**Floor-sweeper robot kit for schools**

**Who and why**
- We supply schools with technology projects. Teachers want a small robot that pupils build, program and then use to sweep up paper scraps.
- Pupils should see the scraps collect.

**Volume, cost and maker**
- 300 kits a year.
- Parts and the maker's work: 45 euros a kit at most.
- The maker is a small laser-cutting workshop. There is no money for moulds, and one person does the bench work.
- Pupils assemble it with glue and small hand tools, without jigs.

**Sweeping**
- Dry, smooth indoor floors.
- Clears a lane at least 80 mm wide in one pass.
- Takes paper scraps up to 10 mm across and holds 30 g.
- Travels at 0.08 m/s or more.

**Size and mass**
- Fits a storage tray: 200 mm long, 230 mm wide and 180 mm high at most, without leads and their plugs.
- 450 g at most, with battery.

**Power**
- 7.4 V nominal, 3 W while sweeping, 4 hours on a charge.
- Schools own chargers for single 18650 lithium cells. The battery must charge in these, off the robot.

**Behaviour and safety**
- Turns away from walls and furniture by itself.
- Must not fall on its back if its front rides up on something.
- A jam must not burn out a motor.

**Programming**
- Over USB, with the Arduino tools that the course teaches.

# The design

**What the brief comes down to**

With 30 g of scraps the robot weighs about 0.4 kg, or 3.9 N. Four hours at 3 W take 12 Wh. The worst load in the sweeping gear is a jam, when the motor stalls.

Places below are in mm: x across from the middle, y rearward from the bin's front edge, z up from the ground.

**Getting scraps off the floor**

| Option | At the brief's limits | Result |
|---|---|---|
| Suction | 80 x 10 mm slot at 10 m/s is 8 l/s; at an assumed 300 Pa and 25 % fan efficiency, about 10 W | over 3 W |
| Bristle roller | one more special part to buy | costs more than flat parts |
| Paddle rotor with a felt pad | one small gearmotor, flat parts | chosen |

The rotor turns on an axis at y 10, z 32. Its pad moves rearward along the ground, wipes scraps up a curved ramp and throws them over a sill. At 320 rpm and 32.5 mm radius the pad moves at 1.09 m/s. That could lift a scrap v²/2g = 60 mm without air drag; the sill is 21 mm above the ground.

The pad is 90 mm wide. The paddles stop at 18 mm radius, 13.9 mm above the ground and 14.4 mm from the ramp, so 10 mm scraps pass.

The ramp's mouth is 2 mm up. A 0.1 mm film lip closes that step and springs down onto the floor. The pad's stroke over floor and lip runs from y 2.8 to 23.7, or 21 mm. At 0.1 m/s, to which the program holds the wheels, the robot advances 100 / 5.33 = 19 mm a turn of the unloaded rotor, so one pad covers the lane with 2 mm to spare. At an average load of 0.02 N m, against 0.21 at stall, the rotor slows by about 10 % and the advance grows to 20.7 mm, which uses up nearly all of that.

**Fitting it in the tray**

- The swept pad, bin and rear deck with its motor mounts add up to 177 mm. Two battery holders behind the deck, even end to end, would add 20 mm and use nearly all the length allowed. Their weight behind the axle would also help the robot fall on its back. They go inside the bin, on its back panel.
- Wheels beside the bin would put their motors, at z 16, through the bin, whose floor surface is at z 12. The wheels go behind it, under the deck.
- The rotor motor sits in line, outside the right wall. It reaches 100 mm from the middle, inside the 115 mm allowed, so no belt is needed.
- The front slides on a rounded foot on each wall. A caster would need a place under a bin floor only 9 mm up; the feet cost nothing.

**One sheet for the body**

The body and rotor take about 240 cm³ of 3 mm sheet. In plywood at 0.65 g/cm³ that is 156 g; in acrylic at 1.19 it is 286 g, which takes the robot from 370 g to about 500 g, over the limit. Printing at about 15 cm³/h would take 16 hours a robot. Laser-cut plywood meets the mass and serves the cost aim.

| Pieces | Material | Process and what it asks |
|---|---|---|
| Walls, floor, lid, panel, deck, door, ribs, block, spacers, discs, paddles | plywood, 3 mm | laser; 3.2 mm slots, since sheets vary from 2.7 to 3.2 mm |
| Ramp | PET, 0.5 mm | laser, shaped hot on a former; one plain arc |
| Lip | PET, 0.1 mm | laser, front edge sanded to a feather |
| Window | PET, 0.5 mm | laser |
| Pad | scouring felt, 3 mm | cut |
| Shaft | stainless steel 303 | turned from bright rod |
| Sleeve | ABS tube | sawn |
| Coupling | brass C360 | turned, milled, tapped |
| Driver board | FR4 | two-layer board, soldered |

Tabs with lead-ins locate the plywood for gluing. A tab into each wall sets the panel's 7° lean.

**Three small motors**

| Axis | Needs | Motor gives |
|---|---|---|
| Each wheel | before the tyres slip: 2.4 N x 0.8 x 16 mm / 2 = 0.015 N m | 0.028 N m rated, 0.12 at stall |
| Rotor | 0.004 to 0.02 N m on average, 0.08 peak (estimate, to be tested) | 0.05 N m rated, 0.21 at stall |

The wheel figure assumes six tenths of the weight on the tyres and a grip of 0.8. The tyres slip before the motors stall.

Wheel motors of 60 rpm would drive the robot at 0.1 m/s unloaded on 6 V, but at only 0.08 on the 4.8 V that low cells give, and slower under load. The ones chosen turn at 85 rpm on 6 V. That is 0.142 m/s, or 27 mm a turn of the rotor, and would outrun the pad, so the program pulses them to a mean of 4.2 V, for 0.1 m/s unloaded. At 0.015 N m, against 0.12 x 4.2 / 6 = 0.084 at stall, they slow by 18 % to 0.082 m/s. Two resistors on the driver board let the Nano read the motor rail, so the program can lengthen the pulses as the cells empty.

A rotor hung on the gearbox alone would suffer from knocks: 10 N at its middle, 74 mm out, gives 740 / 2.65 = 280 MPa in a 3 mm shaft. Plain bushes in both walls carry it instead. A brass coupling runs in the right bush and keys into the drive disc.

The coupling also centres the motor. Its plywood block slides up a 10.6 mm high mortise to meet it and is glued there, so sheet thickness doesn't push the motor out of line.

Each wheel motor hangs under two spacers on edge. Their height is cut, so the tyre's 1 mm gap under the deck doesn't depend on sheet thickness. Each spacer ends in a heel, 18 mm behind the axle and 2 mm up. When the front foot has risen about 13 mm, the heels land and begin to take the wheels' grip away.

**Cells, control and leads**

Two protected 18650 cells in series give 7.4 V x 2 Ah = 14.8 Wh. They leave singly through a hatch in the bin's floor.

An Arduino Uno is 53 mm wide. It would deepen the 38 mm deck, use most of the spare length and still need a motor driver. A Nano plugs into a 120 x 36 mm driver board instead.

The wheel driver carries 0.6 A a bridge against 0.4 A at stall. Each motor has a resettable fuse: the wheels' open at 0.2 A, since a stall on the pulsed 4.2 V draws only 0.4 x 4.2 / 6 = 0.28 A, and the rotor's at 1 A against 1.6 A at stall. A diode blocks reversed cells, and a slide switch cuts off the battery.

An HC-SR04 ultrasonic sensor looks out over the bin from z 145. If the program turns at an echo from 200 mm, 58 mm remain in front of the pad, or 35 mm in front of a bumper 23 mm ahead of it.

The rotor's leads run along the right wall under hot glue. The wheels' leads rise through slots in the deck to keyed plugs. The battery's plug enters at the board's rear edge and hangs free in storage.

**Building and opening it**

1. Floor with inserts, ribs, ramp and lip; then the panel with holders and sensor.
2. Left wall, lid with window, rotor; the right wall closes the box.
3. Rotor motor into its coupling, then its block, glue and ties.
4. Deck with motors and board, slid in from behind; wheels, plugs and leads.
5. Cells last, so wiring is done dead; then the door.

Two M3 screws in brass inserts hold the door, because it comes off for every charge.

**Check against the brief**

| Target | Verdict |
|---|---|
| 200 x 230 x 180 mm | met: 177 x 208 x 158, with the pad turning |
| 450 g | met by estimate: 370 g |
| 80 mm lane | width met: 90 mm pad; clearing it in one pass to be tested, since a loaded rotor slows; if strips stay behind, the opposite paddle must get a pad too |
| 10 mm scraps | the gaps allow it; pick-up to be tested |
| 30 g held | missed as drawn, since most would lie above the sill; to be tested: about 480 cm³ is free, so scraps must pack to 0.06 g/cm³ |
| 0.08 m/s | to be tested: 0.1 m/s unloaded and, by calculation, 0.082 with the tyres about to slip, on full or low cells |
| 7.4 V, 3 W | voltage met; about 7.4 V x 0.4 A = 2.96 W from the cells, to be tested, as the current is an estimate and leaves almost no margin |
| 4 h | 14.8 / 3 = 4.9 h on rated capacity, to be tested |
| School chargers | cells come out singly; met where the charger takes a protected cell, 68 mm long |
| Turns away by itself | missed for low furniture; the rest to be tested |
| Doesn't fall on its back | to be tested |
| Jam protection | fuses open below stall current; opening time to be tested |
| Arduino over USB | met |
| Scraps visible | met: 102 x 39 mm opening |
| Assembly by pupils | to be tested with a class |
| 45 euros | not costed; one thickness of plywood, no moulds and stock motors serve it, but all parts and the maker's work must be priced before release, with the turned parts and boards that a laser workshop may have to buy in |

Trade-offs, accepted unless a change is named:
- Wads larger than 10 mm can jam the rotor.
- The high sensor, tilted up 7°, misses low objects. A bumper with switches must go ahead of the pad and span the rotor motor and both wheels, high enough to pass 10 mm scraps and within the 23 mm of length left. How it is hung, sprung and wired has to be worked out.
- Only about 55 cm³ of the bin lies below the sill's top; scraps piled higher can slide back to the rotor. The bin's entry must change so that it holds the heap back and still lets thrown scraps in; both have to be tested with 30 g.
- Emptying through the hatch needs a screwdriver.
- The felt's stiffness sets the rotor's drag and must be tried.

The model that follows still has no bumper and nothing to hold the heap back. Both hold up its release, because as drawn the robot falls short of what you asked.

design.py (build123d, millimetres) builds the pieces and their assembly, and ends with product, the parts list, where each made piece names the folder of its shop programs. Its other words: bodies: what moves as one, the first standing still; joins: how the copies of a body hold; joints: a tree, each at 0 in the pose drawn; holds_by: the pair that keeps a setting, or hand, or load; flexible: thin and springy; stops: copies that meet at the end of a range; rolls: how it runs on the floor; cables: drawn only; order: each copy with the way it comes from, and how far; show: about six seconds of the product at work; along: threaded on before the wire is fixed; in_place: wound, tied or threaded where it sits; yearly: how many are made in a year; spec: the ratings, loads, sizes and flows of such a product; drives: what moves each axis; tools: tool points with their payload. Part 1 of 2:

FILE: design.py
"""Floor sweeper robot kit: a plywood bin with a paddle rotor, two driven wheels and an ultrasonic sensor.
x runs to the robot's left, y rearward from the walls' front edges, z up from the floor."""
import math

from build123d import *


# Stock and fits
PLY = 3
PLY_THIN, PLY_THICK, GLUE_LINE = 2.7, 3.2, 0.1  # as the sheets come
FILM = 0.5
PLAY = 0.2  # of a tab in its slot
SNUG = 0.1  # of a round part in a hole, for glue
LEAD_IN = 0.5  # chamfer at a tab's tip
M25_CLEAR, M3_CLEAR = 2.9, 3.4

# Box
BOX_L, BOX_W, WALL_H = 120, 128, 82
RIDE = 2  # walls above the floor
INNER = BOX_W - 2 * PLY
WALL_TOP = RIDE + WALL_H
TAB, TAB_PITCH = 19, 38
FOOT_Y, FOOT_R = 18, 12  # skid on each wall's lower edge
SPARE_HOLES, SPARE_Z, SPARE_D = (95, 106), 6.5, 3
FLOOR_Z, FLOOR_TABS_FROM = 9, 30
FLOOR_REAR = 115
FLOOR_TABS = [FLOOR_TABS_FROM + TAB / 2 + i * TAB_PITCH for i in range(2)]
LID_Z, LID_FRONT, LID_L = 76.5, 32, 79
LID_TABS = [LID_FRONT + TAB / 2 + i * TAB_PITCH for i in range(2)]
LID_MID = LID_FRONT + LID_L / 2
OPENING_W, OPENING_L = 102, 39
WINDOW_LAP = 6
PIN_Y, PIN_BALL, PIN_STEM, PIN_D = 4, 6.2, 2.4, 0.9
PIN_HOLE_D, PIN_HOLE_L, PIN_DEPTH = 0.7, 9.5, 9

# Hatch in the floor, through which the cells come out for charging and the bin is emptied
HATCH_X, HATCH_FRONT, HATCH_W, HATCH_L, HATCH_CORNER = -22, 52, 70, 36, 17
DOOR_AT, DOOR_W, DOOR_L, DOOR_R, DOOR_HOLES = (-15, 71.5), 88, 49, 3, (74, 37)
DOOR_BOLTS = [(end * DOOR_HOLES[0] / 2, end * DOOR_HOLES[1] / 2) for end in (-1, 1)]
INSERT_FLANGE, INSERT_T, INSERT_KNURL, INSERT_DEPTH = 7, 0.8, 4.6, 2.8  # flanged M3 insert; the screw draws its flange onto the floor
INSERT_ROOT, INSERT_TEETH, INSERT_PILOT, INSERT_HOLE = 4, 18, 0.5, 4.2  # its straight knurl cuts into the wall of the hole

# Sensor panel; its heights are measured along it from the shoulders, which lie on the walls
LEAN = 7
PANEL_Y = 119.5  # back face at the shoulders
WING_W, WING_H, HEAD_W, PANEL_H, PANEL_R = 208, 42, 126, 74, 5
COS, SIN, TAN = (f(math.radians(LEAN)) for f in (math.cos, math.sin, math.tan))
TONGUE = (WALL_TOP - FLOOR_Z - PLY) / COS
PANEL_TAB_X = 30
SIDE_TAB, SIDE_TAB_H = 5, -40  # a tab into each wall sets the lean; it lies under the leads' glue
SLANT_SLOT = PLY / COS + PLY * TAN + PLAY  # takes a tab that crosses at the lean
EYE_H, EYE_PITCH, EYE_HOLE = 60.5, 26, 16.5
LEAD_HOLE_AT, LEAD_HOLE_D = (-50, -29), 5

# Rear deck
DECK_Z, DECK_W, DECK_REAR, DECK_R = 33, 138, 152, 2
DECK_TOP = DECK_Z + PLY
DECK_FRONT = PANEL_Y - (WALL_TOP - DECK_TOP) * TAN
DECK_TAB, DECK_TAB_X = 12, 49
WIRE_SLOT_X, WIRE_SLOT_Y, WIRE_SLOT = 21, 141, (7, 14)

# Rotor
ROTOR_Y, ROTOR_Z = 10, 32
DISC_D, SLIT_W, SLIT_FROM = 56, 0.4, 19
PADDLES, PADDLE_L, PADDLE_ROOT, PADDLE_TIP, PADDLE_TAB = 4, 104, 3, 18, 9
PADDLE_MID = (PADDLE_ROOT + PADDLE_TIP) / 2
PAD_L, PAD_PRESS = 90, 0.5  # it reaches so far past the floor, and bends back
PAD_T = 3
PAD_REACH = ROTOR_Z + PAD_PRESS
PAD_W = PAD_REACH - PADDLE_ROOT  # glued flush with its paddle's root
SLEEVE_D, SLEEVE_BORE = 2 * PADDLE_ROOT, 3.2
SHAFT_D, SHAFT_FROM, SHAFT_L, SHAFT_CHAMFER = 3, -63, 133, 0.3
# Flanged plain bushes in both walls: shaft, outside, length, flange, its thickness
DRIVE_BUSH, IDLE_BUSH, BUSH_PLAY = (6, 8, 4, 12, 1), (SHAFT_D, 4.5, 5, 7.5, 0.75), 0.05
BEAD_D, BEAD_AT = 3.6, (4.4, -1.5)
DISC_DRIP_AT, DISC_DRIP_ANGLE, DISC_DRIP_L = (10.5, 19), 230, 9
RING_BORE, RING_CORD, RING_GAP = 2.5, 2, 0.5

# Ramp: a scoop that the pad wipes, which runs out straight as the bin's sill; angles are from straight down
# Litter up to 10 across passes between the paddles' tips and the floor or the scoop.
RAMP_W, SCOOP_R, SCOOP_FROM, SCOOP_TO, SILL_L = INNER - PLAY, PAD_REACH, 25, 55, 9
MOUTH_Y = ROTOR_Y + math.sqrt((SCOOP_R + FILM) ** 2 - (ROTOR_Z - FLOOR_Z - PLY) ** 2) + GLUE_LINE  # the floor's edge meets the scoop's back
RIBS, RIB_PITCH, RIB_FRONT, RIB_JOINT, RIB_REAR, RIB_TOP = 3, 40, 28, 41, 46, 18  # halved into the floor's edge

# Lip: a film on the scoop's mouth, sprung on the floor, with its feathered edge under the pad's stroke
LIP_W, LIP_T, LIP_FEATHER, LIP_SLOPE, LIP_R, LIP_LAP = 96, 0.1, 0.5, 10, 16, 15  # slope and lap in degrees
MOUTH_ANGLE, LIP_ANGLE = math.radians(SCOOP_FROM), math.radians(LIP_SLOPE)
LIP_FLAT = (ROTOR_Z - (SCOOP_R - LIP_R) * math.cos(MOUTH_ANGLE) - LIP_R * math.cos(LIP_ANGLE)) / math.sin(LIP_ANGLE)
LIP_Y = ROTOR_Y + (SCOOP_R - LIP_R) * math.sin(MOUTH_ANGLE) + LIP_R * math.sin(LIP_ANGLE) - LIP_FLAT * math.cos(LIP_ANGLE)

# Coupling
COUPLING_D, COUPLING_L, COUPLING_BORE, COUPLING_CHAMFER = DRIVE_BUSH[0], 21, 3.1, 0.3
COUPLING_FLATS = 5  # keys into the drive disc
COUPLING_X = -PADDLE_L / 2 - COUPLING_L
COUPLING_SCREWS, COUPLING_THREAD, COUPLING_SCREW_L = (2.5, 6.5), 1.6, 4  # both bear on the shaft's flat, set with threadlocker
KEY_ANGLE = -30  # screws and flats, from the upright paddle

# N20 gearmotor, 12 x 10 with a 3 mm D shaft
MOTOR_W, MOTOR_H, GEARBOX_L, CAN_L, CAP_L = 12, 10, 9, 15, 1.2
MOTOR_SHAFT, MOTOR_FLAT, MOTOR_SHAFT_L, MOTOR_BOSS, MOTOR_BOSS_H = 2.96, 2.48, 9.3, 3.9, 0.6
PLATE_T, MID_PLATE_Z, POST_AT, POST_D, FACE_HOLES = 1, -5, (4.2, 3.3), 2.2, 9
TAG_PITCH, TAG_L = 7, 2
MOTOR_L = GEARBOX_L + CAN_L
FLAT_R = MOTOR_FLAT - MOTOR_SHAFT / 2

# Rotor motor on its block
ROTOR_MOTOR_X = COUPLING_X - 1
BLOCK_L, BLOCK_W, BLOCK_TOP_L, BLOCK_LAYERS = 36, 18, 27, 3
MOTOR_SEAT = ROTOR_Z - MOTOR_H / 2
BLOCK_Z = MOTOR_SEAT - (BLOCK_LAYERS + 1) * PLY
BLOCK_X = -BOX_W / 2 - BLOCK_L
TENON_W = 10
# The coupling centres the motor; the block, of thin or thick sheet, slides up its mortise to meet it and is glued there
MORTISE_LOW, MORTISE_TOP = MOTOR_SEAT - (BLOCK_LAYERS + 1) * (PLY_THICK + GLUE_LINE), MOTOR_SEAT - PLY_THIN + PLAY / 2
DOWEL_D, DOWEL_AT = 3, (7, 16)  # from the block's outer end
TIE_W, TIE_T, TIE_HEAD = 2.5, 1, (3.4, 4.6, 4.7)
INNER_TIE_X, OUTER_TIE_X = -84.5, -90
MOTOR_GLUE_L, BLOCK_GLUE, BLOCK_BEAD, BLOCK_BEAD_L = 12, 6, 2, 14

# Wheels, sold for the N20's D shaft
WHEEL_Y, WHEEL_D, WHEEL_W, WHEEL_X = 133, 32, 7, 73.5
WHEEL_Z = WHEEL_D / 2
RIM_D, RIM_WALL, WEB_Z, WEB_T = 26.6, 1.5, 0.5, 1.8
BEAD_H, BEAD_W = 0.6, 1.6  # keeps the tyre on
BOSS_D, BOSS_L, BORE_GRIP = 6.4, 12, 0.04
WINDOWS, WINDOW_AT, WINDOW_SIZE, WHEEL_ANGLE = 3, 7.6, (6.6, 11.4), 18
TREADS, TREAD_W, TREAD_DEPTH = 48, 0.7, 0.3

# Wheel motor mounts: two spacers on edge, with the screws between them, and a bought bracket
WHEEL_MOTOR_X = WHEEL_X - BOSS_L - 1
CLAMP_L, CLAMP_W, CLAMP_WALL, CLAMP_EAR, CLAMP_HOLES, CLAMP_HOLE_BACK = 28, 12, 1.6, 4, 22, 4.5
CLAMP_X = WHEEL_MOTOR_X - CLAMP_HOLE_BACK
CLAMP_Z = WHEEL_Z + MOTOR_H / 2
CLAMP_RIB = (3, 3.6, 0.7)  # enters the gearbox between two plates
NUT_FLATS, NUT_H = 5, 2  # M2.5; a slot in each ear keeps it from turning
SPACER_H, SPACER_TAB, SPACER_PITCH = DECK_Z - CLAMP_Z, 10, 2 * PLY  # the height is cut, so the tyre clears the deck with any sheet
HEEL_Y, HEEL_W = 18, 6  # behind the axle: if the rotor climbs an obstacle, the heels land and take the wheels' grip away

# Battery: two single 18650 holders
HOLDER_L, HOLDER_W, HOLDER_H, HOLDER_WALL, HOLDER_HOLES = 77, 21, 20, 1.5, 36
HOLDER_HOLE_D, HOLDER_CATCH = 3.2, 0.4  # glued on, so that no screw head lies under a cell; lips snap over the cell
HOLDER_AT = (-61.5, -28)
CELL_D, CELL_L = 18.4, 68  # 18650 with its protection board
CELL_Z = HOLDER_WALL + 0.1 + CELL_D / 2
CONTACT_T, STUD_H, RIVET_D, SPRING_PRESS = 0.4, 0.7, 2, 0.3
HOLDER_END = HOLDER_L / 2 - HOLDER_WALL
RIVET_X = HOLDER_L / 2 + CONTACT_T
CELL_PLUS = HOLDER_END - CONTACT_T - STUD_H  # the cell's button lies here

# HC-SR04 sensor
EYE_D, EYE_L, EYE_BORE, EYE_DEPTH = 16, 12, 12.6, 5
SENSOR_L, SENSOR_W, SENSOR_T, SENSOR_GAP, SENSOR_WAYS = 45, 20, 1.2, 4, 4

# Driver board
BOARD_L, BOARD_W, BOARD_T, BOARD_R, BOARD_Y, BOARD_LIFT = 120, 36, 1.6, 2, 135, 4
BOARD_HOLES, BOARD_HOLE_D = (72, 25), 2.7
BOARD_Z = DECK_TOP + BOARD_LIFT
PITCH, PIN_SQUARE, PIN_HOLE = 2.54, 0.64, 1  # 0.1 inch headers
TERMINAL_PITCH, TERMINAL_FRONT, TERMINAL_BACK, TERMINAL_H, TERMINAL_HOLE, TERMINAL_WIRE_Z = 5, 4, 3.6, 10, 1.3, 3.6
TERMINAL_AT, TERMINAL_TURN = (TERMINAL_FRONT - BOARD_L / 2, -3.5), -90
HEADER_AT, HEADER_WAYS, HEADER_BACK = (-48.5, 9.5), 5, 1.5
HEADER_PINS = (-2, -1, 0, 2)  # in pitches from its middle; the way left out is blanked in the plug, as a key
# DC socket 5.5 x 2.1, with its mouth at the rear edge
JACK_PIN, JACK_MOUTH, JACK_DEEP, JACK_AXIS = 2, 6.4, 9.5, 6.5
JACK_W, JACK_H, JACK_L, JACK_BLOCK, JACK_FRONT = 9, 11, 14.5, 3.5, 13.7
JACK_TAGS, JACK_TAG, JACK_SLOT = ((0, 0, 0), (0, -6, 0), (4.7, -3, 90)), (2.5, 0.5, 3.5), (3, 1)
JACK_AT, JACK_TURN = (-10, BOARD_W / 2 - JACK_FRONT), 180
# JST XH sockets and plugs of the right and left wheel motors
XH_AT, XH_PITCH, XH_SIZE, XH_OFFSET, XH_FLOOR = ((-25, 14), (5, 14)), 2.5, (7.4, 5.75, 7), -0.5, 2
XH_PLUG, XH_KEY = (5.7, 4.1, 7.8), (0.8, 0.7, 5)
SWITCH_AT, SWITCH_SIZE, SWITCH_PITCH, SWITCH_HOLE, SWITCH_TRAVEL, SWITCH_LEVER = (22, 13.5), (12.7, 6.9, 8), 4.7, 1.6, 4, (4, 3, 5)
NANO_AT, NANO_L, NANO_W, NANO_WAYS, NANO_ROWS, SOCKET_H = (32.5, 0), 43.2, 17.8, 15, 15.24, 8.5
JUMPER_L, CONTACT_GAP = 14, 0.56  # a jumper plug's housing; a socket's spring contact

# Leads
WIRE_D = 1.3
WIRE_OFF = 1.7  # the rotor leads' centres from the wall
PAIR = 1.6  # two leads side by side
RUN_Z = 45.5  # the rotor leads along the wall
RUN_Y, RUN_L = 109, 19
DRIP_Y = (87, 75.5)
TWIN_AT, TWIN_GAP = (49, 44.5), 5
DAB_AT, DAB_ANGLE, DAB_R = (38, 41), 22, 3.4
SPLICE_D, SPLICE_L, SPLICE_AT = 3.2, 10, ((62, 47), (59, 43))
LUMP_Y = 59
TAPE_AT, TAPE_WAY, TAPE_L = (-71.5, 143.5, 66.5), (0.8, 0, 0.6), 6
BARREL_D, BARREL_BORE, BARREL_L = 5.5, 2.1, 10.5  # DC plug 5.5 x 2.1
PLUG_D, PLUG_L, RELIEF_L, RELIEF_BEND, CORD_D = 8.6, 16.5, 12, 20, 2.6
CORE_D = 1
GRIP_AT = (LEAD_HOLE_AT[0], -8)  # glue on the panel's back takes a pull on the plug's cord
PLUG_AT, PLUG_WAY = (-85, 113, 17), (-0.57, 0.75, 0.34)

UP = (Align.CENTER, Align.CENTER, Align.MIN)
DOWN = (Align.CENTER, Align.CENTER, Align.MAX)


def across(x, y=0, z=0, way=1):
    """A place whose own z runs across the robot and whose own y is up."""
    return Location(Plane((x, y, z), x_dir=(0, way, 0), z_dir=(way, 0, 0)))


def tab(width, length=PLY):
    """A tab that points along +x from the origin, with a lead-in at its tip."""
    half = width / 2
    with BuildSketch() as outline:
        Polygon((0, -half), (length - LEAD_IN, -half), (length, LEAD_IN - half), (length, half - LEAD_IN), (length - LEAD_IN, half), (0, half), align=None)
    return outline.sketch


def side_tabs(places):
    """Places of the tabs that enter both walls."""
    return [Location((side * INNER / 2, y), 90 - 90 * side) for side in (-1, 1) for y in places]


# ---------------------------------------------------------------- plywood body

def wall(bush, mortise):
    with BuildPart() as side:
        with BuildSketch():
            with Locations((0, RIDE)):
                Rectangle(BOX_L, WALL_H, align=(Align.MIN, Align.MIN))
            with Locations((FOOT_Y, FOOT_R)):
                Circle(FOOT_R)
            with Locations(*[(y, FLOOR_Z + PLY / 2) for y in FLOOR_TABS], *[(y, LID_Z + PLY / 2) for y in LID_TABS]):
                Rectangle(TAB + PLAY, PLY + PLAY, mode=Mode.SUBTRACT)
            with Locations((DECK_FRONT, DECK_Z)):  # notch for the deck
                Rectangle(BOX_L - DECK_FRONT, PLY + PLAY, align=(Align.MIN, Align.MIN), mode=Mode.SUBTRACT)
            with Locations(Location((PANEL_Y, WALL_TOP), -LEAN) * Location((-PLY / 2, SIDE_TAB_H))):
                Rectangle(PLY + PLAY, SIDE_TAB + PLAY, mode=Mode.SUBTRACT)
            with Locations(*[(y, SPARE_Z) for y in SPARE_HOLES]):
                Circle(SPARE_D / 2, mode=Mode.SUBTRACT)
            with Locations((ROTOR_Y, ROTOR_Z)):
                Circle((bush[1] + SNUG) / 2, mode=Mode.SUBTRACT)
            if mortise:  # for the motor block
                with Locations((ROTOR_Y, MORTISE_LOW)):
                    Rectangle(TENON_W + PLAY, MORTISE_TOP - MORTISE_LOW, align=(Align.CENTER, Align.MIN), mode=Mode.SUBTRACT)
        extrude(amount=PLY)
        with Locations(Location((PIN_Y, WALL_TOP, PLY / 2), (-90, 0, 0))):
            Hole(PIN_HOLE_D / 2, PIN_HOLE_L)
    return side.part


def make_right_wall():
    return wall(DRIVE_BUSH, True)


def make_left_wall():
    return wall(IDLE_BUSH, False)


def make_floor():
    slot_y = PANEL_Y - (WALL_TOP - FLOOR_Z - PLY / 2) * TAN - PLY / 2 / COS
    with BuildSketch() as hatch:
        Rectangle(HATCH_W, HATCH_L, align=(Align.CENTER, Align.MIN))
        chamfer(hatch.vertices().group_by(Axis.Y)[0], HATCH_CORNER)
    with BuildPart() as floor:
        with BuildSketch():
            with Locations((0, MOUTH_Y)):
                Rectangle(INNER, FLOOR_REAR - MOUTH_Y, align=(Align.CENTER, Align.MIN))
                with GridLocations(RIB_PITCH, 0, RIBS, 1):
                    Rectangle(PLY + PLAY, RIB_JOINT - MOUTH_Y, align=(Align.CENTER, Align.MIN), mode=Mode.SUBTRACT)
            with Locations(*side_tabs(FLOOR_TABS)):
                add(tab(TAB))
            with Locations((-PANEL_TAB_X, slot_y), (PANEL_TAB_X, slot_y)):
                Rectangle(TAB + PLAY, SLANT_SLOT, mode=Mode.SUBTRACT)
            with Locations((HATCH_X, HATCH_FRONT)):
                add(hatch.sketch, mode=Mode.SUBTRACT)
            with Locations(DOOR_AT):
                with Locations(*DOOR_BOLTS):
                    Circle(INSERT_HOLE / 2, mode=Mode.SUBTRACT)
        extrude(amount=PLY)
    return floor.part


def make_door():
    with BuildPart() as door:
        with BuildSketch():
            RectangleRounded(DOOR_W, DOOR_L, DOOR_R)
            with Locations(*DOOR_BOLTS):
                Circle(M3_CLEAR / 2, mode=Mode.SUBTRACT)
        extrude(amount=PLY)
    return door.part


def make_lid():
    with BuildPart() as lid:
        with BuildSketch():
            with Locations((0, LID_MID)):
                Rectangle(INNER, LID_L)
                Rectangle(OPENING_W, OPENING_L, mode=Mode.SUBTRACT)
            with Locations(*side_tabs(LID_TABS)):
                add(tab(TAB))
        extrude(amount=PLY)
    return lid.part


def make_window():
    with BuildPart() as window:
        with BuildSketch():
            RectangleRounded(OPENING_W + 2 * WINDOW_LAP, OPENING_L + 2 * WINDOW_LAP, 2)
        extrude(amount=FILM)
    return window.part


def make_panel():
    slot_h = (DECK_Z + PLY / 2 - WALL_TOP - PLY / 2 * SIN) / COS
    with BuildPart() as panel:
        with BuildSketch() as outline:
            RectangleRounded(WING_W, WING_H, PANEL_R, align=(Align.CENTER, Align.MIN))
            Rectangle(HEAD_W, PANEL_H, align=(Align.CENTER, Align.MIN))
            fillet(outline.vertices().group_by(Axis.Y)[-1], PANEL_R)
            Rectangle(INNER, TONGUE, align=(Align.CENTER, Align.MAX))  # the bin's back
            with Locations(*[Location((side * PANEL_TAB_X, -TONGUE), -90) for side in (-1, 1)]):
                add(tab(TAB))
            with Locations(*side_tabs([SIDE_TAB_H])):
                add(tab(SIDE_TAB))
            with Locations((-DECK_TAB_X, slot_h), (DECK_TAB_X, slot_h)):
                Rectangle(DECK_TAB + PLAY, SLANT_SLOT, mode=Mode.SUBTRACT)
            with Locations((-EYE_PITCH / 2, EYE_H), (EYE_PITCH / 2, EYE_H)):
                Circle(EYE_HOLE / 2, mode=Mode.SUBTRACT)
            with Locations(LEAD_HOLE_AT):
                Circle(LEAD_HOLE_D / 2, mode=Mode.SUBTRACT)
        extrude(amount=PLY)
    return panel.part


def make_deck():
    with BuildPart() as deck:
        with BuildSketch() as outline:
            with Locations((0, DECK_FRONT)):
                Rectangle(DECK_W, DECK_REAR - DECK_FRONT, align=(Align.CENTER, Align.MIN))
            fillet(outline.vertices().group_by(Axis.Y)[-1], DECK_R)
            with Locations(*[Location((side * DECK_TAB_X, DECK_FRONT), -90) for side in (-1, 1)]):
                add(tab(DECK_TAB, PLY + LEAD_IN))
            with Locations((-CLAMP_X, WHEEL_Y), (CLAMP_X, WHEEL_Y)):
                with GridLocations(0, CLAMP_HOLES, 1, 2):
                    Circle(M25_CLEAR / 2, mode=Mode.SUBTRACT)
                with GridLocations(SPACER_PITCH, 0, 2, 1):
                    Rectangle(PLY + PLAY, SPACER_TAB + PLAY, mode=Mode.SUBTRACT)
            with Locations((0, BOARD_Y)):
                with GridLocations(*BOARD_HOLES, 2, 2):
                    Circle(M25_CLEAR / 2, mode=Mode.SUBTRACT)
            with Locations((-WIRE_SLOT_X, WIRE_SLOT_Y), (WIRE_SLOT_X, WIRE_SLOT_Y)):
                RectangleRounded(*WIRE_SLOT, 2, mode=Mode.SUBTRACT)
        extrude(amount=PLY)
    return deck.part


def make_ramp():
    """The pad carries scraps up the scoop and throws them over the sill. The origin lies under the sill's foot."""
    with BuildPart() as ramp:
        with BuildSketch(Plane.YZ):
            Rectangle(SILL_L, FILM, align=(Align.MIN, Align.MIN))
        extrude(amount=RAMP_W / 2, both=True)
        revolve(ramp.faces().sort_by(Axis.Y)[0], Axis((0, 0, FILM + SCOOP_R), (-1, 0, 0)), SCOOP_TO - SCOOP_FROM)
    return ramp.part


def make_ramp_rib():
    """It holds the ramp to its arc round the rotor's axis."""
    with BuildPart() as rib:
        with BuildSketch():
            with Locations((RIB_FRONT, RIDE)):
                Rectangle(RIB_REAR - RIB_FRONT, RIB_TOP - RIDE, align=(Align.MIN, Align.MIN))
            with Locations(Location((ROTOR_Y, ROTOR_Z), SCOOP_TO)):
                Circle(SCOOP_R + FILM, mode=Mode.SUBTRACT)
                Rectangle(SILL_L, SCOOP_R + FILM, align=(Align.MIN, Align.MAX), mode=Mode.SUBTRACT)
            with Locations((RIB_JOINT, FLOOR_Z + PLY)):
                Rectangle(RIB_REAR - RIB_JOINT, PLY + PLAY, align=(Align.MIN, Align.MAX), mode=Mode.SUBTRACT)
        extrude(amount=PLY)
    return rib.part


def make_lip():
    """Flat when free; drawn as the scoop and the floor bend it. The origin is its edge."""
    with BuildPart() as lip:
        with BuildSketch(Plane.YZ):
            Polygon((0, 0), (LIP_FLAT, 0), (LIP_FLAT, LIP_T), (LIP_FEATHER, LIP_T), align=None)
        extrude(amount=LIP_W / 2, both=True)
        revolve(lip.faces().sort_by(Axis.Y)[-1], Axis((0, LIP_FLAT, LIP_R), (1, 0, 0)), SCOOP_FROM - LIP_SLOPE)
        rotor = Vector(0, ROTOR_Y - LIP_Y, ROTOR_Z).rotate(Axis.X, -LIP_SLOPE)
        revolve(lip.faces().filter_by(GeomType.PLANE).sort_by(Axis.Y)[-1], Axis(rotor, (1, 0, 0)), LIP_LAP)
    return lip.part


def block_layer(length, tenon):
    with BuildPart() as layer:
        with BuildSketch():
            Rectangle(length, BLOCK_W, align=(Align.MIN, Align.CENTER))
            if tenon:
                with Locations((length, 0)):
                    add(tab(TENON_W))
            with Locations(*[(x, 0) for x in DOWEL_AT]):
                Circle((DOWEL_D + SNUG) / 2, mode=Mode.SUBTRACT)
        extrude(amount=PLY)
    return layer.part


def make_block_layer():
    return block_layer(BLOCK_L, True)


def make_block_top():
    return block_layer(BLOCK_TOP_L, False)


def make_motor_spacer():
    """It stands on edge under the deck. The origin is the middle of the motor's seat; the heel lies at +x."""
    drop = CLAMP_Z - RIDE
    with BuildPart() as spacer:
        with BuildSketch():
            with Locations((-CLAMP_L / 2, 0)):
                Rectangle(CLAMP_L / 2 + HEEL_Y + HEEL_W / 2, SPACER_H, align=(Align.MIN, Align.MIN))
            with Locations(Location((0, SPACER_H), 90)):
                add(tab(SPACER_TAB))
            with Locations((HEEL_Y, 0)):
                Rectangle(HEEL_W, drop - HEEL_W / 2, align=(Align.CENTER, Align.MAX))
            with Locations((HEEL_Y, HEEL_W / 2 - drop)):
                Circle(HEEL_W / 2)
        extrude(amount=PLY)
    return spacer.part


# ---------------------------------------------------------------- rotor

def disc(keyed):
    with BuildPart() as end:
        with BuildSketch():
            Circle(DISC_D / 2)
            Circle(((COUPLING_D if keyed else SHAFT_D) + SNUG) / 2, mode=Mode.SUBTRACT)
            if keyed:  # lands for the coupling's two flats
                with PolarLocations((COUPLING_FLATS + SNUG) / 2, 2, 90 + KEY_ANGLE):
                    Rectangle(COUPLING_D - COUPLING_FLATS, COUPLING_D, align=(Align.MIN, Align.CENTER))
            with PolarLocations(PADDLE_MID, PADDLES):
                Rectangle(PADDLE_TAB + PLAY, PLY + PLAY, mode=Mode.SUBTRACT)
            with PolarLocations(SLIT_FROM, PADDLES):
                Rectangle(DISC_D / 2, SLIT_W, align=(Align.MIN, Align.CENTER), mode=Mode.SUBTRACT)
        extrude(amount=PLY)
    return end.part


def make_drive_disc():
    return disc(True)


def make_idle_disc():
    return disc(False)


def make_paddle():
    with BuildPart() as paddle:
        with BuildSketch():
            Rectangle(PADDLE_L, PADDLE_TIP - PADDLE_ROOT)
            with PolarLocations(PADDLE_L / 2, 2):
                add(tab(PADDLE_TAB))
        extrude(amount=PLY)
    return paddle.part


def make_pad():
    with BuildPart() as pad:
        with BuildSketch():
            RectangleRounded(PAD_L, PAD_W, 1)
        extrude(amount=PAD_T)
    return pad.part


def make_shaft():
    with BuildPart() as shaft:
        Cylinder(SHAFT_D / 2, SHAFT_L, align=UP)
        chamfer(shaft.edges().filter_by(GeomType.CIRCLE), SHAFT_CHAMFER)
    return shaft.part


def make_sleeve():
    with BuildPart() as sleeve:
        Cylinder(SLEEVE_D / 2, PADDLE_L)
        Hole(SLEEVE_BORE / 2)
    return sleeve.part


def make_coupling():
    with BuildPart() as coupling:
        Cylinder(COUPLING_D / 2, COUPLING_L, align=UP)
        Hole(COUPLING_BORE / 2)
        chamfer(coupling.edges().filter_by(GeomType.CIRCLE), COUPLING_CHAMFER)
        with Locations(*[(0, side * (COUPLING_FLATS + COUPLING_D) / 2, COUPLING_L) for side in (-1, 1)]):
            Box(COUPLING_D, COUPLING_D, PLY, align=DOWN, mode=Mode.SUBTRACT)
        with Locations(*[Location((0, 0, z), (-90, 0, 0)) for z in COUPLING_SCREWS]):  # M1.6
            Cylinder(COUPLING_THREAD / 2, COUPLING_D, align=UP, mode=Mode.SUBTRACT)
    return coupling.part


# ---------------------------------------------------------------- driver board

def make_board():
    with BuildPart() as board:
        with BuildSketch():
            RectangleRounded(BOARD_L, BOARD_W, BOARD_R)
            with GridLocations(*BOARD_HOLES, 2, 2):
                Circle(BOARD_HOLE_D / 2, mode=Mode.SUBTRACT)
            with Locations(Location(TERMINAL_AT, TERMINAL_TURN)):
                with GridLocations(TERMINAL_PITCH, 0, 2, 1):
                    Circle(TERMINAL_HOLE / 2, mode=Mode.SUBTRACT)
            with Locations(*[Location(JACK_AT, JACK_TURN) * Location((x, y), turn) for x, y, turn in JACK_TAGS]):
                SlotOverall(*JACK_SLOT, mode=Mode.SUBTRACT)
            with Locations(*XH_AT):
                with GridLocations(XH_PITCH, 0, 2, 1):
                    Circle(PIN_HOLE / 2, mode=Mode.SUBTRACT)
            with Locations(HEADER_AT):
                with GridLocations(0, PITCH, 1, HEADER_WAYS):
                    Circle(PIN_HOLE / 2, mode=Mode.SUBTRACT)
            with Locations(NANO_AT):
                with GridLocations(PITCH, NANO_ROWS, NANO_WAYS, 2):
                    Circle(PIN_HOLE / 2, mode=Mode.SUBTRACT)
            with Locations(SWITCH_AT):
                with GridLocations(SWITCH_PITCH, 0, 3, 1):
                    Circle(SWITCH_HOLE / 2, mode=Mode.SUBTRACT)
        extrude(amount=BOARD_T)
    return board.part


# ---------------------------------------------------------------- bought: wheels, brackets, bushes

def rim_outline():
    """The rim's outside as (radius, z), with its bead."""
    r, mid = RIM_D / 2, WHEEL_W / 2
    half = [(r, mid), (r, BEAD_W / 2), (r + BEAD_H, (BEAD_W - BEAD_H) / 2)]
    return [(x, mid - dz) for x, dz in half] + [(x, mid + dz) for x, dz in half[::-1]]


def make_hub():
    """The outer face lies at z = 0."""
    inside, web = RIM_D / 2 - RIM_WALL, WEB_Z + WEB_T
    with BuildPart() as hub:
        with BuildSketch(Plane.XZ):
            Polygon((0, WEB_Z), (inside - WEB_Z, WEB_Z), (inside, 0), *rim_outline(), (inside, WHEEL_W), (inside, web),
                    (BOSS_D / 2, web), (BOSS_D / 2, BOSS_L), (0, BOSS_L), align=None)
        revolve(axis=Axis.Z)
        with BuildSketch():
            with PolarLocations(WINDOW_AT, WINDOWS):
                Ellipse(WINDOW_SIZE[0] / 2, WINDOW_SIZE[1] / 2)
        extrude(amount=web, mode=Mode.SUBTRACT)
        with BuildSketch():  # N20 D shaft
            Circle((MOTOR_SHAFT - BORE_GRIP) / 2)
            with Locations((0, FLAT_R)):
                Rectangle(2 * MOTOR_SHAFT, MOTOR_SHAFT, align=(Align.CENTER, Align.MIN), mode=Mode.SUBTRACT)
        extrude(amount=BOSS_L, mode=Mode.SUBTRACT)
        with Locations((0, 0, BOSS_L)):  # lead-in
            Cone(FLAT_R, FLAT_R + 0.9, 0.9, align=DOWN, mode=Mode.SUBTRACT)
    return hub.part


def make_tyre():
    r, edge = WHEEL_D / 2, 0.6
    with BuildPart() as tyre:
        with BuildSketch(Plane.XZ):
            Polygon(*rim_outline()[::-1], (r - edge, 0), (r, edge), (r, WHEEL_W - edge), (r - edge, WHEEL_W), align=None)
        revolve(axis=Axis.Z)
        with BuildSketch():
            with PolarLocations(r, TREADS):
                Rectangle(2 * TREAD_DEPTH, TREAD_W)
        extrude(amount=WHEEL_W, mode=Mode.SUBTRACT)
    return tyre.part


def make_motor_clamp():
    """A U over the gearbox. Its ears seat flat at z = 0, so the screws bend nothing; the motor's shaft points to +y."""
    pocket = MOTOR_W + SNUG
    with BuildPart() as clamp:
        with Locations((0, CLAMP_HOLE_BACK - CLAMP_W / 2)):
            Box(CLAMP_L, CLAMP_W, CLAMP_EAR + NUT_H, align=UP)
            fillet(clamp.edges().filter_by(Axis.Z), 1)
        with Locations((0, 0, CLAMP_EAR)):
            Box(CLAMP_L, NUT_FLATS + PLAY, NUT_H, align=UP, mode=Mode.SUBTRACT)
        with Locations((0, CLAMP_HOLE_BACK - CLAMP_W / 2)):
            Box(pocket + 2 * CLAMP_WALL, CLAMP_W, MOTOR_H + CLAMP_WALL, align=UP)
            fillet(clamp.edges().filter_by(Axis.Y).group_by(Axis.Z)[-1], CLAMP_WALL)
            Box(pocket, CLAMP_W, MOTOR_H, align=UP, mode=Mode.SUBTRACT)
        with Locations((0, CLAMP_HOLE_BACK + (MID_PLATE_Z - PLATE_T) / 2, MOTOR_H)):
            Box(*CLAMP_RIB, align=DOWN)
        with GridLocations(CLAMP_HOLES, 0, 2, 1):
            Hole(M25_CLEAR / 2)
    return clamp.part


def flanged_bush(shaft, outside, length, flange, thick):
    """The flange seats on z = 0."""
    with BuildPart() as bush:
        Cylinder(outside / 2, length - thick, align=DOWN)
        chamfer(bush.edges().sort_by(Axis.Z)[0], 0.3)
        Cylinder(flange / 2, thick, align=UP)
        with Locations((0, 0, thick)):
            CounterSinkHole((shaft + BUSH_PLAY) / 2, shaft / 2 + 0.3, counter_sink_angle=90)
    return bush.part


def make_drive_bush():
    return flanged_bush(*DRIVE_BUSH)


def make_idle_bush():
    return flanged_bush(*IDLE_BUSH)


# ---------------------------------------------------------------- bought: gearmotor (face at z = 0, shaft along +z)

def can_outline():
    with BuildSketch() as outline:
        Circle(MOTOR_W / 2)
        Rectangle(MOTOR_W + 1, MOTOR_H, mode=Mode.INTERSECT)
    return outline.sketch


def gear_outline(radius, teeth):
    with BuildSketch() as outline:
        Circle(radius - 0.3)
        with PolarLocations(radius - 0.3, teeth):
            Rectangle(0.6, 0.35)
    return outline.sketch


def make_gearbox():
    with BuildPart() as gearbox:
        with BuildSketch(*[Plane.XY.offset(z) for z in (0, MID_PLATE_Z, PLATE_T - GEARBOX_L)]):
            RectangleRounded(MOTOR_W, MOTOR_H, 0.6)
        extrude(amount=-PLATE_T)
        with Locations(POST_AT, (-POST_AT[0], -POST_AT[1])):
            Cylinder(POST_D / 2, GEARBOX_L, align=DOWN)
        Cylinder(MOTOR_BOSS / 2, MOTOR_BOSS_H, align=UP)  # bush
        Cylinder(MOTOR_SHAFT / 2 + 0.03, 2 * PLATE_T, mode=Mode.SUBTRACT)
        with GridLocations(FACE_HOLES, 0, 2, 1):  # M1.6
            Hole(0.8, PLATE_T)
    return gearbox.part


def make_gears():
    with BuildPart() as gears:
        for x, y, top, radius, teeth in ((3.3, -2.2, -3.6, 2.4, 16), (-2.6, 1.7, -3.6, 3, 20), (2.2, -1.7, -6.4, 3, 20), (-3, 1.8, -6.4, 2.6, 18)):
            with BuildSketch(Plane.XY.offset(top)):
                with Locations((x, y)):
                    add(gear_outline(radius, teeth))
            extrude(amount=-1.2)
            with Locations((x, y, top)):  # hub, down to the next plate
                Cylinder(0.9, top - (MID_PLATE_Z if top > MID_PLATE_Z else PLATE_T - GEARBOX_L), align=DOWN)
    return gears.part


def make_motor_can():
    with BuildPart() as can:
        with BuildSketch(Plane.XY.offset(-GEARBOX_L)):
            add(can_outline())
        extrude(amount=CAP_L - CAN_L)
        with BuildSketch(Plane.XZ.offset(MOTOR_H / 2), Plane.XZ.offset(-MOTOR_H / 2)):  # dents that locate the magnets
            with Locations(*[(x, -GEARBOX_L - CAN_L / 2) for x in (-1.5, 1.5)]):
                SlotOverall(6, 0.8, rotation=90)
        extrude(amount=0.2, both=True, mode=Mode.SUBTRACT)
    return can.part


def make_motor_cap():
    with BuildPart() as cap:
        with BuildSketch(Plane.XY.offset(-MOTOR_L)):
            add(can_outline())
        extrude(amount=CAP_L)
        with Locations((0, 0, -MOTOR_L)):
            Cylinder(2.5, 1, align=DOWN)  # rear bearing
            with GridLocations(TAG_PITCH, 0, 2, 1):
                Box(0.3, 1.5, TAG_L, align=DOWN)
    return cap.part


def make_motor_shaft():
    with BuildPart() as shaft:
        with BuildSketch(Plane.XY.offset(-PLATE_T - 0.1)):
            add(gear_outline(3.9, 26))
        extrude(amount=-2.2)
        with Locations((0, 0, MOTOR_SHAFT_L)):
            Cylinder(MOTOR_SHAFT / 2, MOTOR_SHAFT_L + 2 * PLATE_T, align=DOWN)
        with Locations((0, FLAT_R, MOTOR_BOSS_H + 0.2)):
            Box(MOTOR_SHAFT, MOTOR_SHAFT, MOTOR_SHAFT_L, align=(Align.CENTER, Align.MIN, Align.MIN), mode=Mode.SUBTRACT)
    return shaft.part


# ---------------------------------------------------------------- bought: battery, sensor, electrics

def make_holder():
    with BuildPart() as tray:
        with BuildSketch():
            RectangleRounded(HOLDER_L, HOLDER_W, 1)
        extrude(amount=HOLDER_H)
        with BuildSketch(Plane.YZ):
            with Locations((0, HOLDER_WALL)):
                Rectangle(CELL_D + 0.2, CELL_Z - HOLDER_WALL, align=(Align.CENTER, Align.MIN))
            with Locations((0, CELL_Z)):
                Circle(CELL_D / 2 + 0.1)
                Rectangle(CELL_D - 2 * HOLDER_CATCH, HOLDER_H, align=(Align.CENTER, Align.MIN))
        extrude(amount=HOLDER_END, both=True, mode=Mode.SUBTRACT)
        with Locations((0, 0, HOLDER_WALL)):
            with GridLocations(HOLDER_HOLES, 0, 2, 1):
                CounterSinkHole(HOLDER_HOLE_D / 2, 2.8, counter_sink_angle=90)
        with Locations((0, 0, CELL_Z)):
            Cylinder(RIVET_D / 2, HOLDER_L, rotation=(0, 90, 0), mode=Mode.SUBTRACT)
        with Locations((0, 0, HOLDER_H / 2)):  # room for fingers
            Box(CELL_L - 8, HOLDER_W, HOLDER_H, align=UP, mode=Mode.SUBTRACT)
    return tray.part


def contact_plate():
    """It lies on the holder's end wall at z = 0, and is riveted through it; the lead is soldered to the rivet."""
    with BuildPart() as plate:
        Box(13, 12, CONTACT_T, align=UP)
        Cylinder(RIVET_D / 2, HOLDER_WALL, align=DOWN)
        with Locations((0, 0, -HOLDER_WALL)):
            Cylinder(RIVET_D, CONTACT_T, align=DOWN)
    return plate.part


def make_holder_stud():
    with BuildPart() as stud:
        add(contact_plate())
        Cylinder(3, CONTACT_T + STUD_H, align=UP)
    return stud.part


def make_holder_spring():
    """The minus contact: a conical spring, squeezed by the cell."""
    high = HOLDER_END + CELL_PLUS - CELL_L - CONTACT_T + SPRING_PRESS
    with BuildPart() as spring:
        add(contact_plate())
        with Locations((0, 0, CONTACT_T)):
            Cone(5.5, 3.2, high, align=UP)
            Cone(4.8, 2.5, high, align=UP, mode=Mode.SUBTRACT)
    return spring.part


def make_cell():
    with BuildPart() as cell:
        Cylinder(CELL_D / 2, CELL_L - 1.2, align=UP)
        chamfer(cell.edges().filter_by(GeomType.CIRCLE), 0.4)
        Cylinder(3.3, CELL_L, align=UP)
    return cell.part


def make_sensor_board():
    """The cans stand on z = 0; the pins point to -y."""
    with BuildPart() as board:
        Box(SENSOR_L, SENSOR_W, SENSOR_T, align=DOWN)
        with GridLocations(SENSOR_L - 3.6, SENSOR_W - 3.6, 2, 2):
            Hole(0.9)
        with BuildSketch():  # crystal, which lies against the panel
            with Locations((0, 7)):
                SlotOverall(10, 4)
        extrude(amount=SENSOR_GAP)
        with Locations((0, 2, -SENSOR_T)):
            with GridLocations(15, 0, 3, 1):  # chips
                Box(4, 9, 1.5, align=DOWN)
        with Locations((0, (PITCH - SENSOR_W) / 2, -SENSOR_T)):
            Box(SENSOR_WAYS * PITCH, PITCH, PITCH, align=DOWN)
        with Locations((0, -SENSOR_W / 2 - 3, -SENSOR_T - PITCH / 2)):
            with GridLocations(PITCH, 0, SENSOR_WAYS, 1):
                Box(PIN_SQUARE, 6, PIN_SQUARE)
    return board.part


def make_sensor_can():
    with BuildPart() as can:
        Cylinder(EYE_D / 2, EYE_L, align=UP)
        fillet(can.edges().sort_by(Axis.Z)[-1], 0.5)
        with Locations((0, 0, EYE_L)):
            Hole(EYE_BORE / 2, EYE_DEPTH)
        with Locations((0, 0, EYE_L - EYE_DEPTH)):  # the cone that radiates
            Cylinder(3.6, 1.2, align=UP)
            with Locations((0, 0, 0.4)):
                Cone(0.6, 3.3, 0.8, align=UP, mode=Mode.SUBTRACT)
    return can.part


def make_sensor_liner():
    with BuildPart() as liner:
        with Locations((0, 0, EYE_L - EYE_DEPTH)):
            Cylinder(EYE_BORE / 2, EYE_DEPTH - 0.3, align=UP)
            Hole(3.6)
        with Locations((0, 0, EYE_L)):
            Hole(EYE_BORE / 2 - 0.4, EYE_DEPTH - 0.5)
    return liner.part


def make_terminal():
    """The wires enter from -y."""
    with BuildPart() as housing:
        with BuildSketch(Plane.YZ):
            Polygon((-TERMINAL_FRONT, 0), (TERMINAL_BACK, 0), (TERMINAL_BACK, 6.4), (TERMINAL_BACK - 0.4, TERMINAL_H), (1.4 - TERMINAL_FRONT, TERMINAL_H), (-TERMINAL_FRONT, 6.4), align=None)
        extrude(amount=TERMINAL_PITCH, both=True)
        with GridLocations(TERMINAL_PITCH, 0, 2, 1):
            with Locations((0, -TERMINAL_FRONT, 1.2)):
                Box(3.8, TERMINAL_FRONT + 2.4, 5.2, align=(Align.CENTER, Align.MIN, Align.MIN), mode=Mode.SUBTRACT)
            with Locations((0, 0, TERMINAL_H)):
                Hole(1.9, 4)
            Cylinder(0.55, 4, mode=Mode.SUBTRACT)
    return housing.part


def make_terminal_clamp():
    """One pole: cage, screw and solder pin."""
    with BuildPart() as clamp:
        with Locations((0, 0, 1.2)):
            Box(3.8, 4.8, 5.2, align=UP)
            Cylinder(0.5, 4.7, align=DOWN)
        with Locations((0, 0, TERMINAL_WIRE_Z)):
            Box(2.4, 6, 3.2, mode=Mode.SUBTRACT)
        with Locations((0, 0, 6.4)):
            Cylinder(1.8, 2.6, align=UP)
        with Locations((0, 0, 9)):
            Box(4, 0.6, 1.6, mode=Mode.SUBTRACT)
    return clamp.part


def make_header():
    """Angled, with its pins to -x."""
    with BuildPart() as header:
        with Locations((-HEADER_BACK - PITCH / 2, 0, 0)):
            Box(PITCH, HEADER_WAYS * PITCH, PITCH, align=UP)
        with Locations((PIN_SQUARE / 2, 0, (PITCH + PIN_SQUARE) / 2)):
            with Locations(*[(0, pin * PITCH) for pin in HEADER_PINS]):
                Box(PIN_SQUARE, PIN_SQUARE, 4.6, align=(Align.MAX, Align.CENTER, Align.MAX))
                Box(HEADER_BACK + PITCH + 6, PIN_SQUARE, PIN_SQUARE, align=(Align.MAX, Align.CENTER, Align.MAX))
    return header.part


def jumper_housing(ways, contacts):
    """The mouth lies at z = 0; the wires leave at +z."""
    with BuildPart() as plug:
        Box(ways * PITCH, PITCH - 0.04, JUMPER_L, align=UP)
        with Locations(*[(contact * PITCH, 0) for contact in contacts]):
            Box(CONTACT_GAP, CONTACT_GAP, 6.5, align=UP, mode=Mode.SUBTRACT)
            with Locations((0, 0, JUMPER_L)):
                Hole(0.85, 4)
    return plug.part


def make_jumper_plug():
    return jumper_housing(SENSOR_WAYS, [way - (SENSOR_WAYS - 1) / 2 for way in range(SENSOR_WAYS)])


def make_keyed_plug():
    return jumper_housing(HEADER_WAYS, [-pin for pin in HEADER_PINS])


def make_motor_socket():
    """The slots for the plug's two ribs lie at +y."""
    with BuildPart() as socket:
        with Locations((0, XH_OFFSET)):
            Box(*XH_SIZE, align=UP)
            with Locations((0, 0, XH_FLOOR)):
                Box(XH_PLUG[0] + PLAY, XH_PLUG[1] + PLAY, XH_SIZE[2], align=UP, mode=Mode.SUBTRACT)
                with GridLocations(XH_PLUG[0] - XH_KEY[0], 0, 2, 1):
                    Box(XH_KEY[0] + PLAY, XH_SIZE[1], XH_SIZE[2], align=(Align.CENTER, Align.MIN, Align.MIN), mode=Mode.SUBTRACT)
        with Locations((0, 0, XH_SIZE[2] - 0.6)):
            with GridLocations(XH_PITCH, 0, 2, 1):
                Box(PIN_SQUARE, PIN_SQUARE, 9.8, align=DOWN)
    return socket.part


def make_motor_plug():
    """The mouth lies at z = 0; the wires leave at +z."""
    with BuildPart() as plug:
        with Locations((0, XH_OFFSET)):
            Box(*XH_PLUG, align=UP)
        with Locations((0, XH_OFFSET + XH_PLUG[1] / 2)):
            with GridLocations(XH_PLUG[0] - XH_KEY[0], 0, 2, 1):
                Box(*XH_KEY, align=(Align.CENTER, Align.MIN, Align.MIN))
        with GridLocations(XH_PITCH, 0, 2, 1):
            Box(CONTACT_GAP, CONTACT_GAP, 4.6, align=UP, mode=Mode.SUBTRACT)
            with Locations((0, 0, XH_PLUG[2])):
                Hole(0.85, 2.5)
    return plug.part


def make_jack():
    """The plug enters from -y; the centre pin's tag is at the origin."""
    with BuildPart() as body:
        with Locations((0, -JACK_FRONT)):
            Box(JACK_W, JACK_BLOCK, JACK_H, align=(Align.CENTER, Align.MIN, Align.MIN))
            Box(JACK_W, JACK_L, JACK_AXIS, align=(Align.CENTER, Align.MIN, Align.MIN))
        with Locations(Location((0, -JACK_FRONT, JACK_AXIS), (-90, 0, 0))):
            Cylinder(JACK_W / 2 - 0.4, JACK_L, align=UP)
            Cylinder(JACK_MOUTH / 2, JACK_DEEP, align=UP, mode=Mode.SUBTRACT)
    return body.part


def make_jack_contacts():
    with BuildPart() as metal:
        with Locations(Location((0, JACK_DEEP - JACK_FRONT, JACK_AXIS), (90, 0, 0))):
            Cylinder(JACK_PIN / 2, JACK_DEEP - 1, align=UP)
        fillet(metal.edges().group_by(Axis.Y)[0], 0.3 * JACK_PIN)
        with Locations(*[Location((x, y), turn) for x, y, turn in JACK_TAGS]):
            Box(*JACK_TAG, align=DOWN)
        x, y, turn = JACK_TAGS[-1]  # the side tag rises along the body
        with Locations(Location((x, y), turn)):
            Box(*JACK_TAG, align=UP)
    return metal.part


def make_socket():
    with BuildPart() as socket:
        Box(NANO_WAYS * PITCH, 2.5, SOCKET_H, align=UP)
        with GridLocations(PITCH, 0, NANO_WAYS, 1):
            Box(PIN_SQUARE, 0.4, 3, align=DOWN)
            with Locations((0, 0, SOCKET_H)):
                Box(CONTACT_GAP, CONTACT_GAP, 6.5, align=DOWN, mode=Mode.SUBTRACT)
    return socket.part


def make_controller():
    """Arduino Nano; its header bars stand on z = 0 and its USB socket faces +x."""
    with BuildPart() as nano:
        with GridLocations(0, NANO_ROWS, 1, 2):
            Box(NANO_WAYS * PITCH, 2.5, PITCH, align=UP)
        with GridLocations(PITCH, NANO_ROWS, NANO_WAYS, 2):
            Box(PIN_SQUARE, PIN_SQUARE, 6, align=DOWN)
        with Locations((0, 0, PITCH)):
            Box(NANO_L, NANO_W, BOARD_T, align=UP)
        with Locations((0, 0, PITCH + BOARD_T)):
            with Locations((3, 0)):
                Box(7, 7, 1, rotation=(0, 0, 45), align=UP)  # processor
            with Locations((-7, 0)):
                Box(3, 6, 2, align=UP)  # reset button
            with Locations((NANO_L / 2 - 3, 0)):
                Box(9, 7.7, 4, align=UP)
            with Locations((NANO_L / 2 - 1, 0, 0.4)):
                Box(7, 6.9, 3.2, align=UP, mode=Mode.SUBTRACT)
    return nano.part


def make_switch():
    with BuildPart() as body:
        Box(*SWITCH_SIZE, align=UP)
        with Locations((0, 0, SWITCH_SIZE[2])):
            Box(SWITCH_LEVER[0] + SWITCH_TRAVEL, SWITCH_LEVER[1] + 0.2, 1, align=DOWN, mode=Mode.SUBTRACT)
        with GridLocations(SWITCH_PITCH, 0, 3, 1):
            Box(1.2, 0.4, 3.2, align=DOWN)
    return body.part


def make_switch_lever():
    """Drawn switched on, at the -x end of its travel."""
    with BuildPart() as lever:
        with Locations((-SWITCH_TRAVEL / 2, 0, SWITCH_SIZE[2] - 0.95)):
            Box(*SWITCH_LEVER, align=UP)
    return lever.part


RELIEF = Location((0, 0, PLUG_L - 1), (0, RELIEF_BEND, 0))


def make_plug_body():
    """The barrel stands out at -z; the ribbed strain relief follows the cord."""
    with BuildPart() as body:
        with BuildSketch(Plane.XZ):
            r = PLUG_D / 2
            Polygon((0, 0), (r - 0.4, 0), (r - 0.2, 5), (r, 5.2), (r, PLUG_L - 4), (r - 1.2, PLUG_L), (0, PLUG_L), align=None)
        revolve(axis=Axis.Z)
        with Locations(RELIEF):
            Cone(2.4, 1.8, RELIEF_L + 1, align=UP)
            for rib in range(5):
                with Locations((0, 0, 3 + 2.2 * rib)):
                    Cylinder(3.1 - 0.12 * rib, 1.2, align=UP)
        with Locations((0, 0, -BARREL_L)):  # insulating tip
            Cylinder(BARREL_D / 2 - 0.1, 1.5, align=UP)
            Cylinder(2, BARREL_L, align=UP)
            Cylinder(BARREL_BORE / 2, BARREL_L - 1, align=UP, mode=Mode.SUBTRACT)
    return body.part


def make_plug_barrel():
    with BuildPart() as barrel:
        Cylinder(BARREL_D / 2, BARREL_L - 1.5, align=DOWN)
        Hole(2)
    return barrel.part

# ---------------------------------------------------------------- bought: fasteners and sundries

def pan_screw(d, length, head, high):
    with BuildPart() as screw:
        Cylinder(head / 2, high, align=UP)
        fillet(screw.edges().sort_by(Axis.Z)[-1], 0.55 * high)
        Cylinder(d / 2, length, align=DOWN)
        with Locations((0, 0, high)):  # cross recess
            for turn in (0, 90):
                Box(0.55 * head, 0.2 * d, 0.6 * high, rotation=(0, 0, turn), align=DOWN, mode=Mode.SUBTRACT)
    return screw.part


def make_coupling_screw():
    return pan_screw(COUPLING_THREAD, COUPLING_SCREW_L, 3.2, 1.3)


def make_clamp_screw():
    return pan_screw(2.5, 25, 5, 2.1)


def make_board_screw():
    return pan_screw(2.5, 12, 5, 2.1)


def make_door_screw():
    return pan_screw(3, 8, 5.6, 2.4)


def make_door_insert():
    """The flange seats on z = 0; the knurled barrel goes into the wood."""
    with BuildPart() as insert:
        Cylinder(INSERT_ROOT / 2, INSERT_DEPTH, align=DOWN)
        chamfer(insert.edges().sort_by(Axis.Z)[0], 0.3)
        with BuildSketch():
            with PolarLocations(INSERT_ROOT / 2, INSERT_TEETH):
                RegularPolygon((INSERT_KNURL - INSERT_ROOT) / 2, 4)
        extrude(amount=INSERT_PILOT - INSERT_DEPTH)
        Cylinder(INSERT_FLANGE / 2, INSERT_T, align=UP)
        Hole(1.5)
    return insert.part


def make_nut():
    with BuildPart() as nut:
        with BuildSketch():
            RegularPolygon(NUT_FLATS / 2, 6, major_radius=False, rotation=30)
            Circle(1.25, mode=Mode.SUBTRACT)
        extrude(amount=NUT_H)
        with Locations((0, 0, NUT_H)):  # nylon insert
            Cone(2.35, 2, 0.75, align=UP)
        Hole(1.25)
    return nut.part


def make_board_spacer():
    with BuildPart() as spacer:
        Cylinder(2.5, BOARD_LIFT, align=UP)
        Hole(BOARD_HOLE_D / 2)
    return spacer.part


def make_dowel():
    with BuildPart() as dowel:
        Cylinder(DOWEL_D / 2, (BLOCK_LAYERS + 1) * PLY, align=UP)
        chamfer(dowel.edges().filter_by(GeomType.CIRCLE), 0.3)
    return dowel.part


def make_ring():
    """Drawn stretched on the shaft."""
    with BuildPart() as ring:
        Torus((SHAFT_D + RING_CORD) / 2 - 0.02, RING_CORD / 2)
    return ring.part


def cable_tie(head_on_can):
    """Closed round the motor and its block; the origin is on the motor's axis."""
    half, top, r = BLOCK_W / 2, -MOTOR_H / 2, MOTOR_W / 2
    bottom = BLOCK_Z - ROTOR_Z
    touch = math.atan2(top, half) + math.acos(r / math.hypot(half, top))
    tx, ty = r * math.cos(touch), r * math.sin(touch)
    with BuildSketch() as bundle:
        Polygon((-half, bottom), (half, bottom), (half, top), (tx, ty), (-tx, ty), (-half, top), align=None)
        add(can_outline())
    head = Location((-half, top), -math.degrees(touch)) * Location((0, 3.5)) if head_on_can else Location((-half, top - 5.5))
    with BuildPart() as tie:
        with BuildSketch():
            add(offset(bundle.sketch, TIE_T, mode=Mode.PRIVATE))
            add(bundle.sketch, mode=Mode.SUBTRACT)
        extrude(amount=TIE_W / 2, both=True)
        with BuildSketch(Plane(head * Location((0, 0, 0), (0, -90, 0)))):
            RectangleRounded(TIE_HEAD[2], TIE_HEAD[1], 1)
        extrude(amount=TIE_HEAD[0])
    return tie.part


def make_inner_tie():
    return cable_tie(True)


def make_outer_tie():
    return cable_tie(False)


def make_pin_needle():
    with BuildPart() as needle:
        with Locations((0, 0, PIN_STEM + PIN_BALL / 2)):
            Cylinder(PIN_D / 2, PIN_BALL / 2 + PIN_STEM + PIN_DEPTH - 2, align=DOWN)
            Cylinder(PIN_D, 0.5, align=UP)  # anchor in the ball
        with Locations((0, 0, -PIN_DEPTH)):
            Cone(0.1, PIN_D / 2, 2, align=UP)
    return needle.part


def make_pin_head():
    needle = make_pin_needle()
    with BuildPart() as head:
        with Locations((0, 0, PIN_STEM + PIN_BALL / 2)):
            Sphere(PIN_BALL / 2)
        add(needle, mode=Mode.SUBTRACT)
    return head.part


def make_splice():
    with BuildPart() as wrap:
        Cylinder(SPLICE_D / 2, SPLICE_L)
        chamfer(wrap.edges().filter_by(GeomType.CIRCLE), 0.5)
        Hole(WIRE_D / 2 + 0.15)
    return wrap.part


def make_tape():
    with BuildPart() as wrap:
        with BuildSketch():
            SlotOverall(SENSOR_WAYS * PAIR + 1.4, 3.2)
            with GridLocations(PAIR, 0, SENSOR_WAYS, 1):
                Circle(WIRE_D / 2, mode=Mode.SUBTRACT)
        extrude(amount=TAPE_L / 2, both=True)
    return wrap.part


def wall_glue(drops, ways, smear=None):
    """Hot glue as it has set on the wall (z = 0): drops (x, y, radius) over leads that run along x at the ways' y."""
    with BuildPart() as glue:
        if smear:
            x, y, length, width, high, turn = smear
            with BuildSketch():
                with Locations((x, y)):
                    SlotOverall(length, width, rotation=turn)
            extrude(amount=high)
            fillet(glue.edges().group_by(Axis.Z)[-1], min(0.85 * high, 0.4 * width))
        for x, y, radius in drops:
            with Locations((x, y, 1)):
                Sphere(radius)
        split(bisect_by=Plane.XY)
        with BuildSketch(Plane.YZ):
            with Locations(*[(y, WIRE_OFF) for y in ways]):
                Rectangle(PAIR + 0.1, PAIR)
        extrude(amount=RUN_L, both=True, mode=Mode.SUBTRACT)
    return glue.part


def make_glue_run():
    return wall_glue([(RUN_L / 2 - 1.5, 0.8, DAB_R + 0.2)], (-PAIR / 2, PAIR / 2), (0, -1, RUN_L + 1, 8, 4, -6))


def make_glue_drip():
    return wall_glue([(0, 0.5, DAB_R)], (-PAIR / 2, PAIR / 2), (1.5, -3, 8, 4, 0.8, -65))


def make_glue_twin():
    return wall_glue([(0, side * TWIN_GAP / 2, DAB_R - 0.3) for side in (-1, 1)], (-TWIN_GAP / 2, TWIN_GAP / 2))


def make_glue_dab():
    return wall_glue([(0, 0, DAB_R + 0.3)], (-PAIR / 2, PAIR / 2))


def make_glue_bead():
    """Along a paddle's root, against the sleeve."""
    with BuildPart() as bead:
        with BuildSketch():
            with Locations(BEAD_AT):
                Circle(BEAD_D / 2)
            Circle(SLEEVE_D / 2, mode=Mode.SUBTRACT)
            Rectangle(DISC_D, PLY, mode=Mode.SUBTRACT)
        extrude(amount=PADDLE_L / 2, both=True)
    return bead.part


def make_motor_glue():
    """The fillet between the motor's can and its block."""
    with BuildPart() as bed:
        with BuildSketch():
            Polygon((0, -MOTOR_H / 2), (BLOCK_W / 2 - 1, -MOTOR_H / 2), (MOTOR_W / 2 - 0.3, -0.5), align=None)
            add(can_outline(), mode=Mode.SUBTRACT)
        extrude(amount=MOTOR_GLUE_L / 2, both=True)
    return bed.part


def corner_glue(size, length):
    """A fillet between the block's face (z = 0) and the wall (x = 0)."""
    with BuildPart() as corner:
        with BuildSketch(Plane.XZ):
            Polygon((0, 0), (-size, 0), (0, -size), align=None)
        extrude(amount=length / 2, both=True)
    return corner.part


def make_block_glue():
    return corner_glue(BLOCK_GLUE, BLOCK_W)


def make_block_bead():
    return corner_glue(BLOCK_BEAD, BLOCK_BEAD_L)


def make_disc_drip():
    """On the idle disc (z = 0); its tail runs along +x, to a paddle."""
    with BuildPart() as drip:
        Sphere(1.4)
        Cone(0.8, 0.4, DISC_DRIP_L, rotation=(0, 90, 0), align=UP)
        split(bisect_by=Plane.XY, keep=Keep.BOTTOM)
    return drip.part


def make_sensor_glue():
    """A collar round each can, between the sensor's board and the panel."""
    with BuildPart() as collar:
        Cylinder(EYE_D / 2 + 1.5, SENSOR_GAP, align=UP)
        Hole(EYE_D / 2)
    return collar.part


def make_glue_lump():
    """In the corner of the bin's floor (z = 0) and the left wall (x = 0)."""
    with BuildPart() as lump:
        with BuildSketch():
            Polygon((6, -9), (6, 0), (-3, 1), (-9, 6), (-17, 1), (-18, -9), align=None)
        extrude(amount=4)
        fillet(lump.edges().filter_by(Axis.Z), 3)
        fillet(lump.edges().group_by(Axis.Z)[-1], 2)
        split(bisect_by=Plane.YZ, keep=Keep.BOTTOM)
    return lump.part


# ---------------------------------------------------------------- places

SIDES = (-1, 1)  # right, left
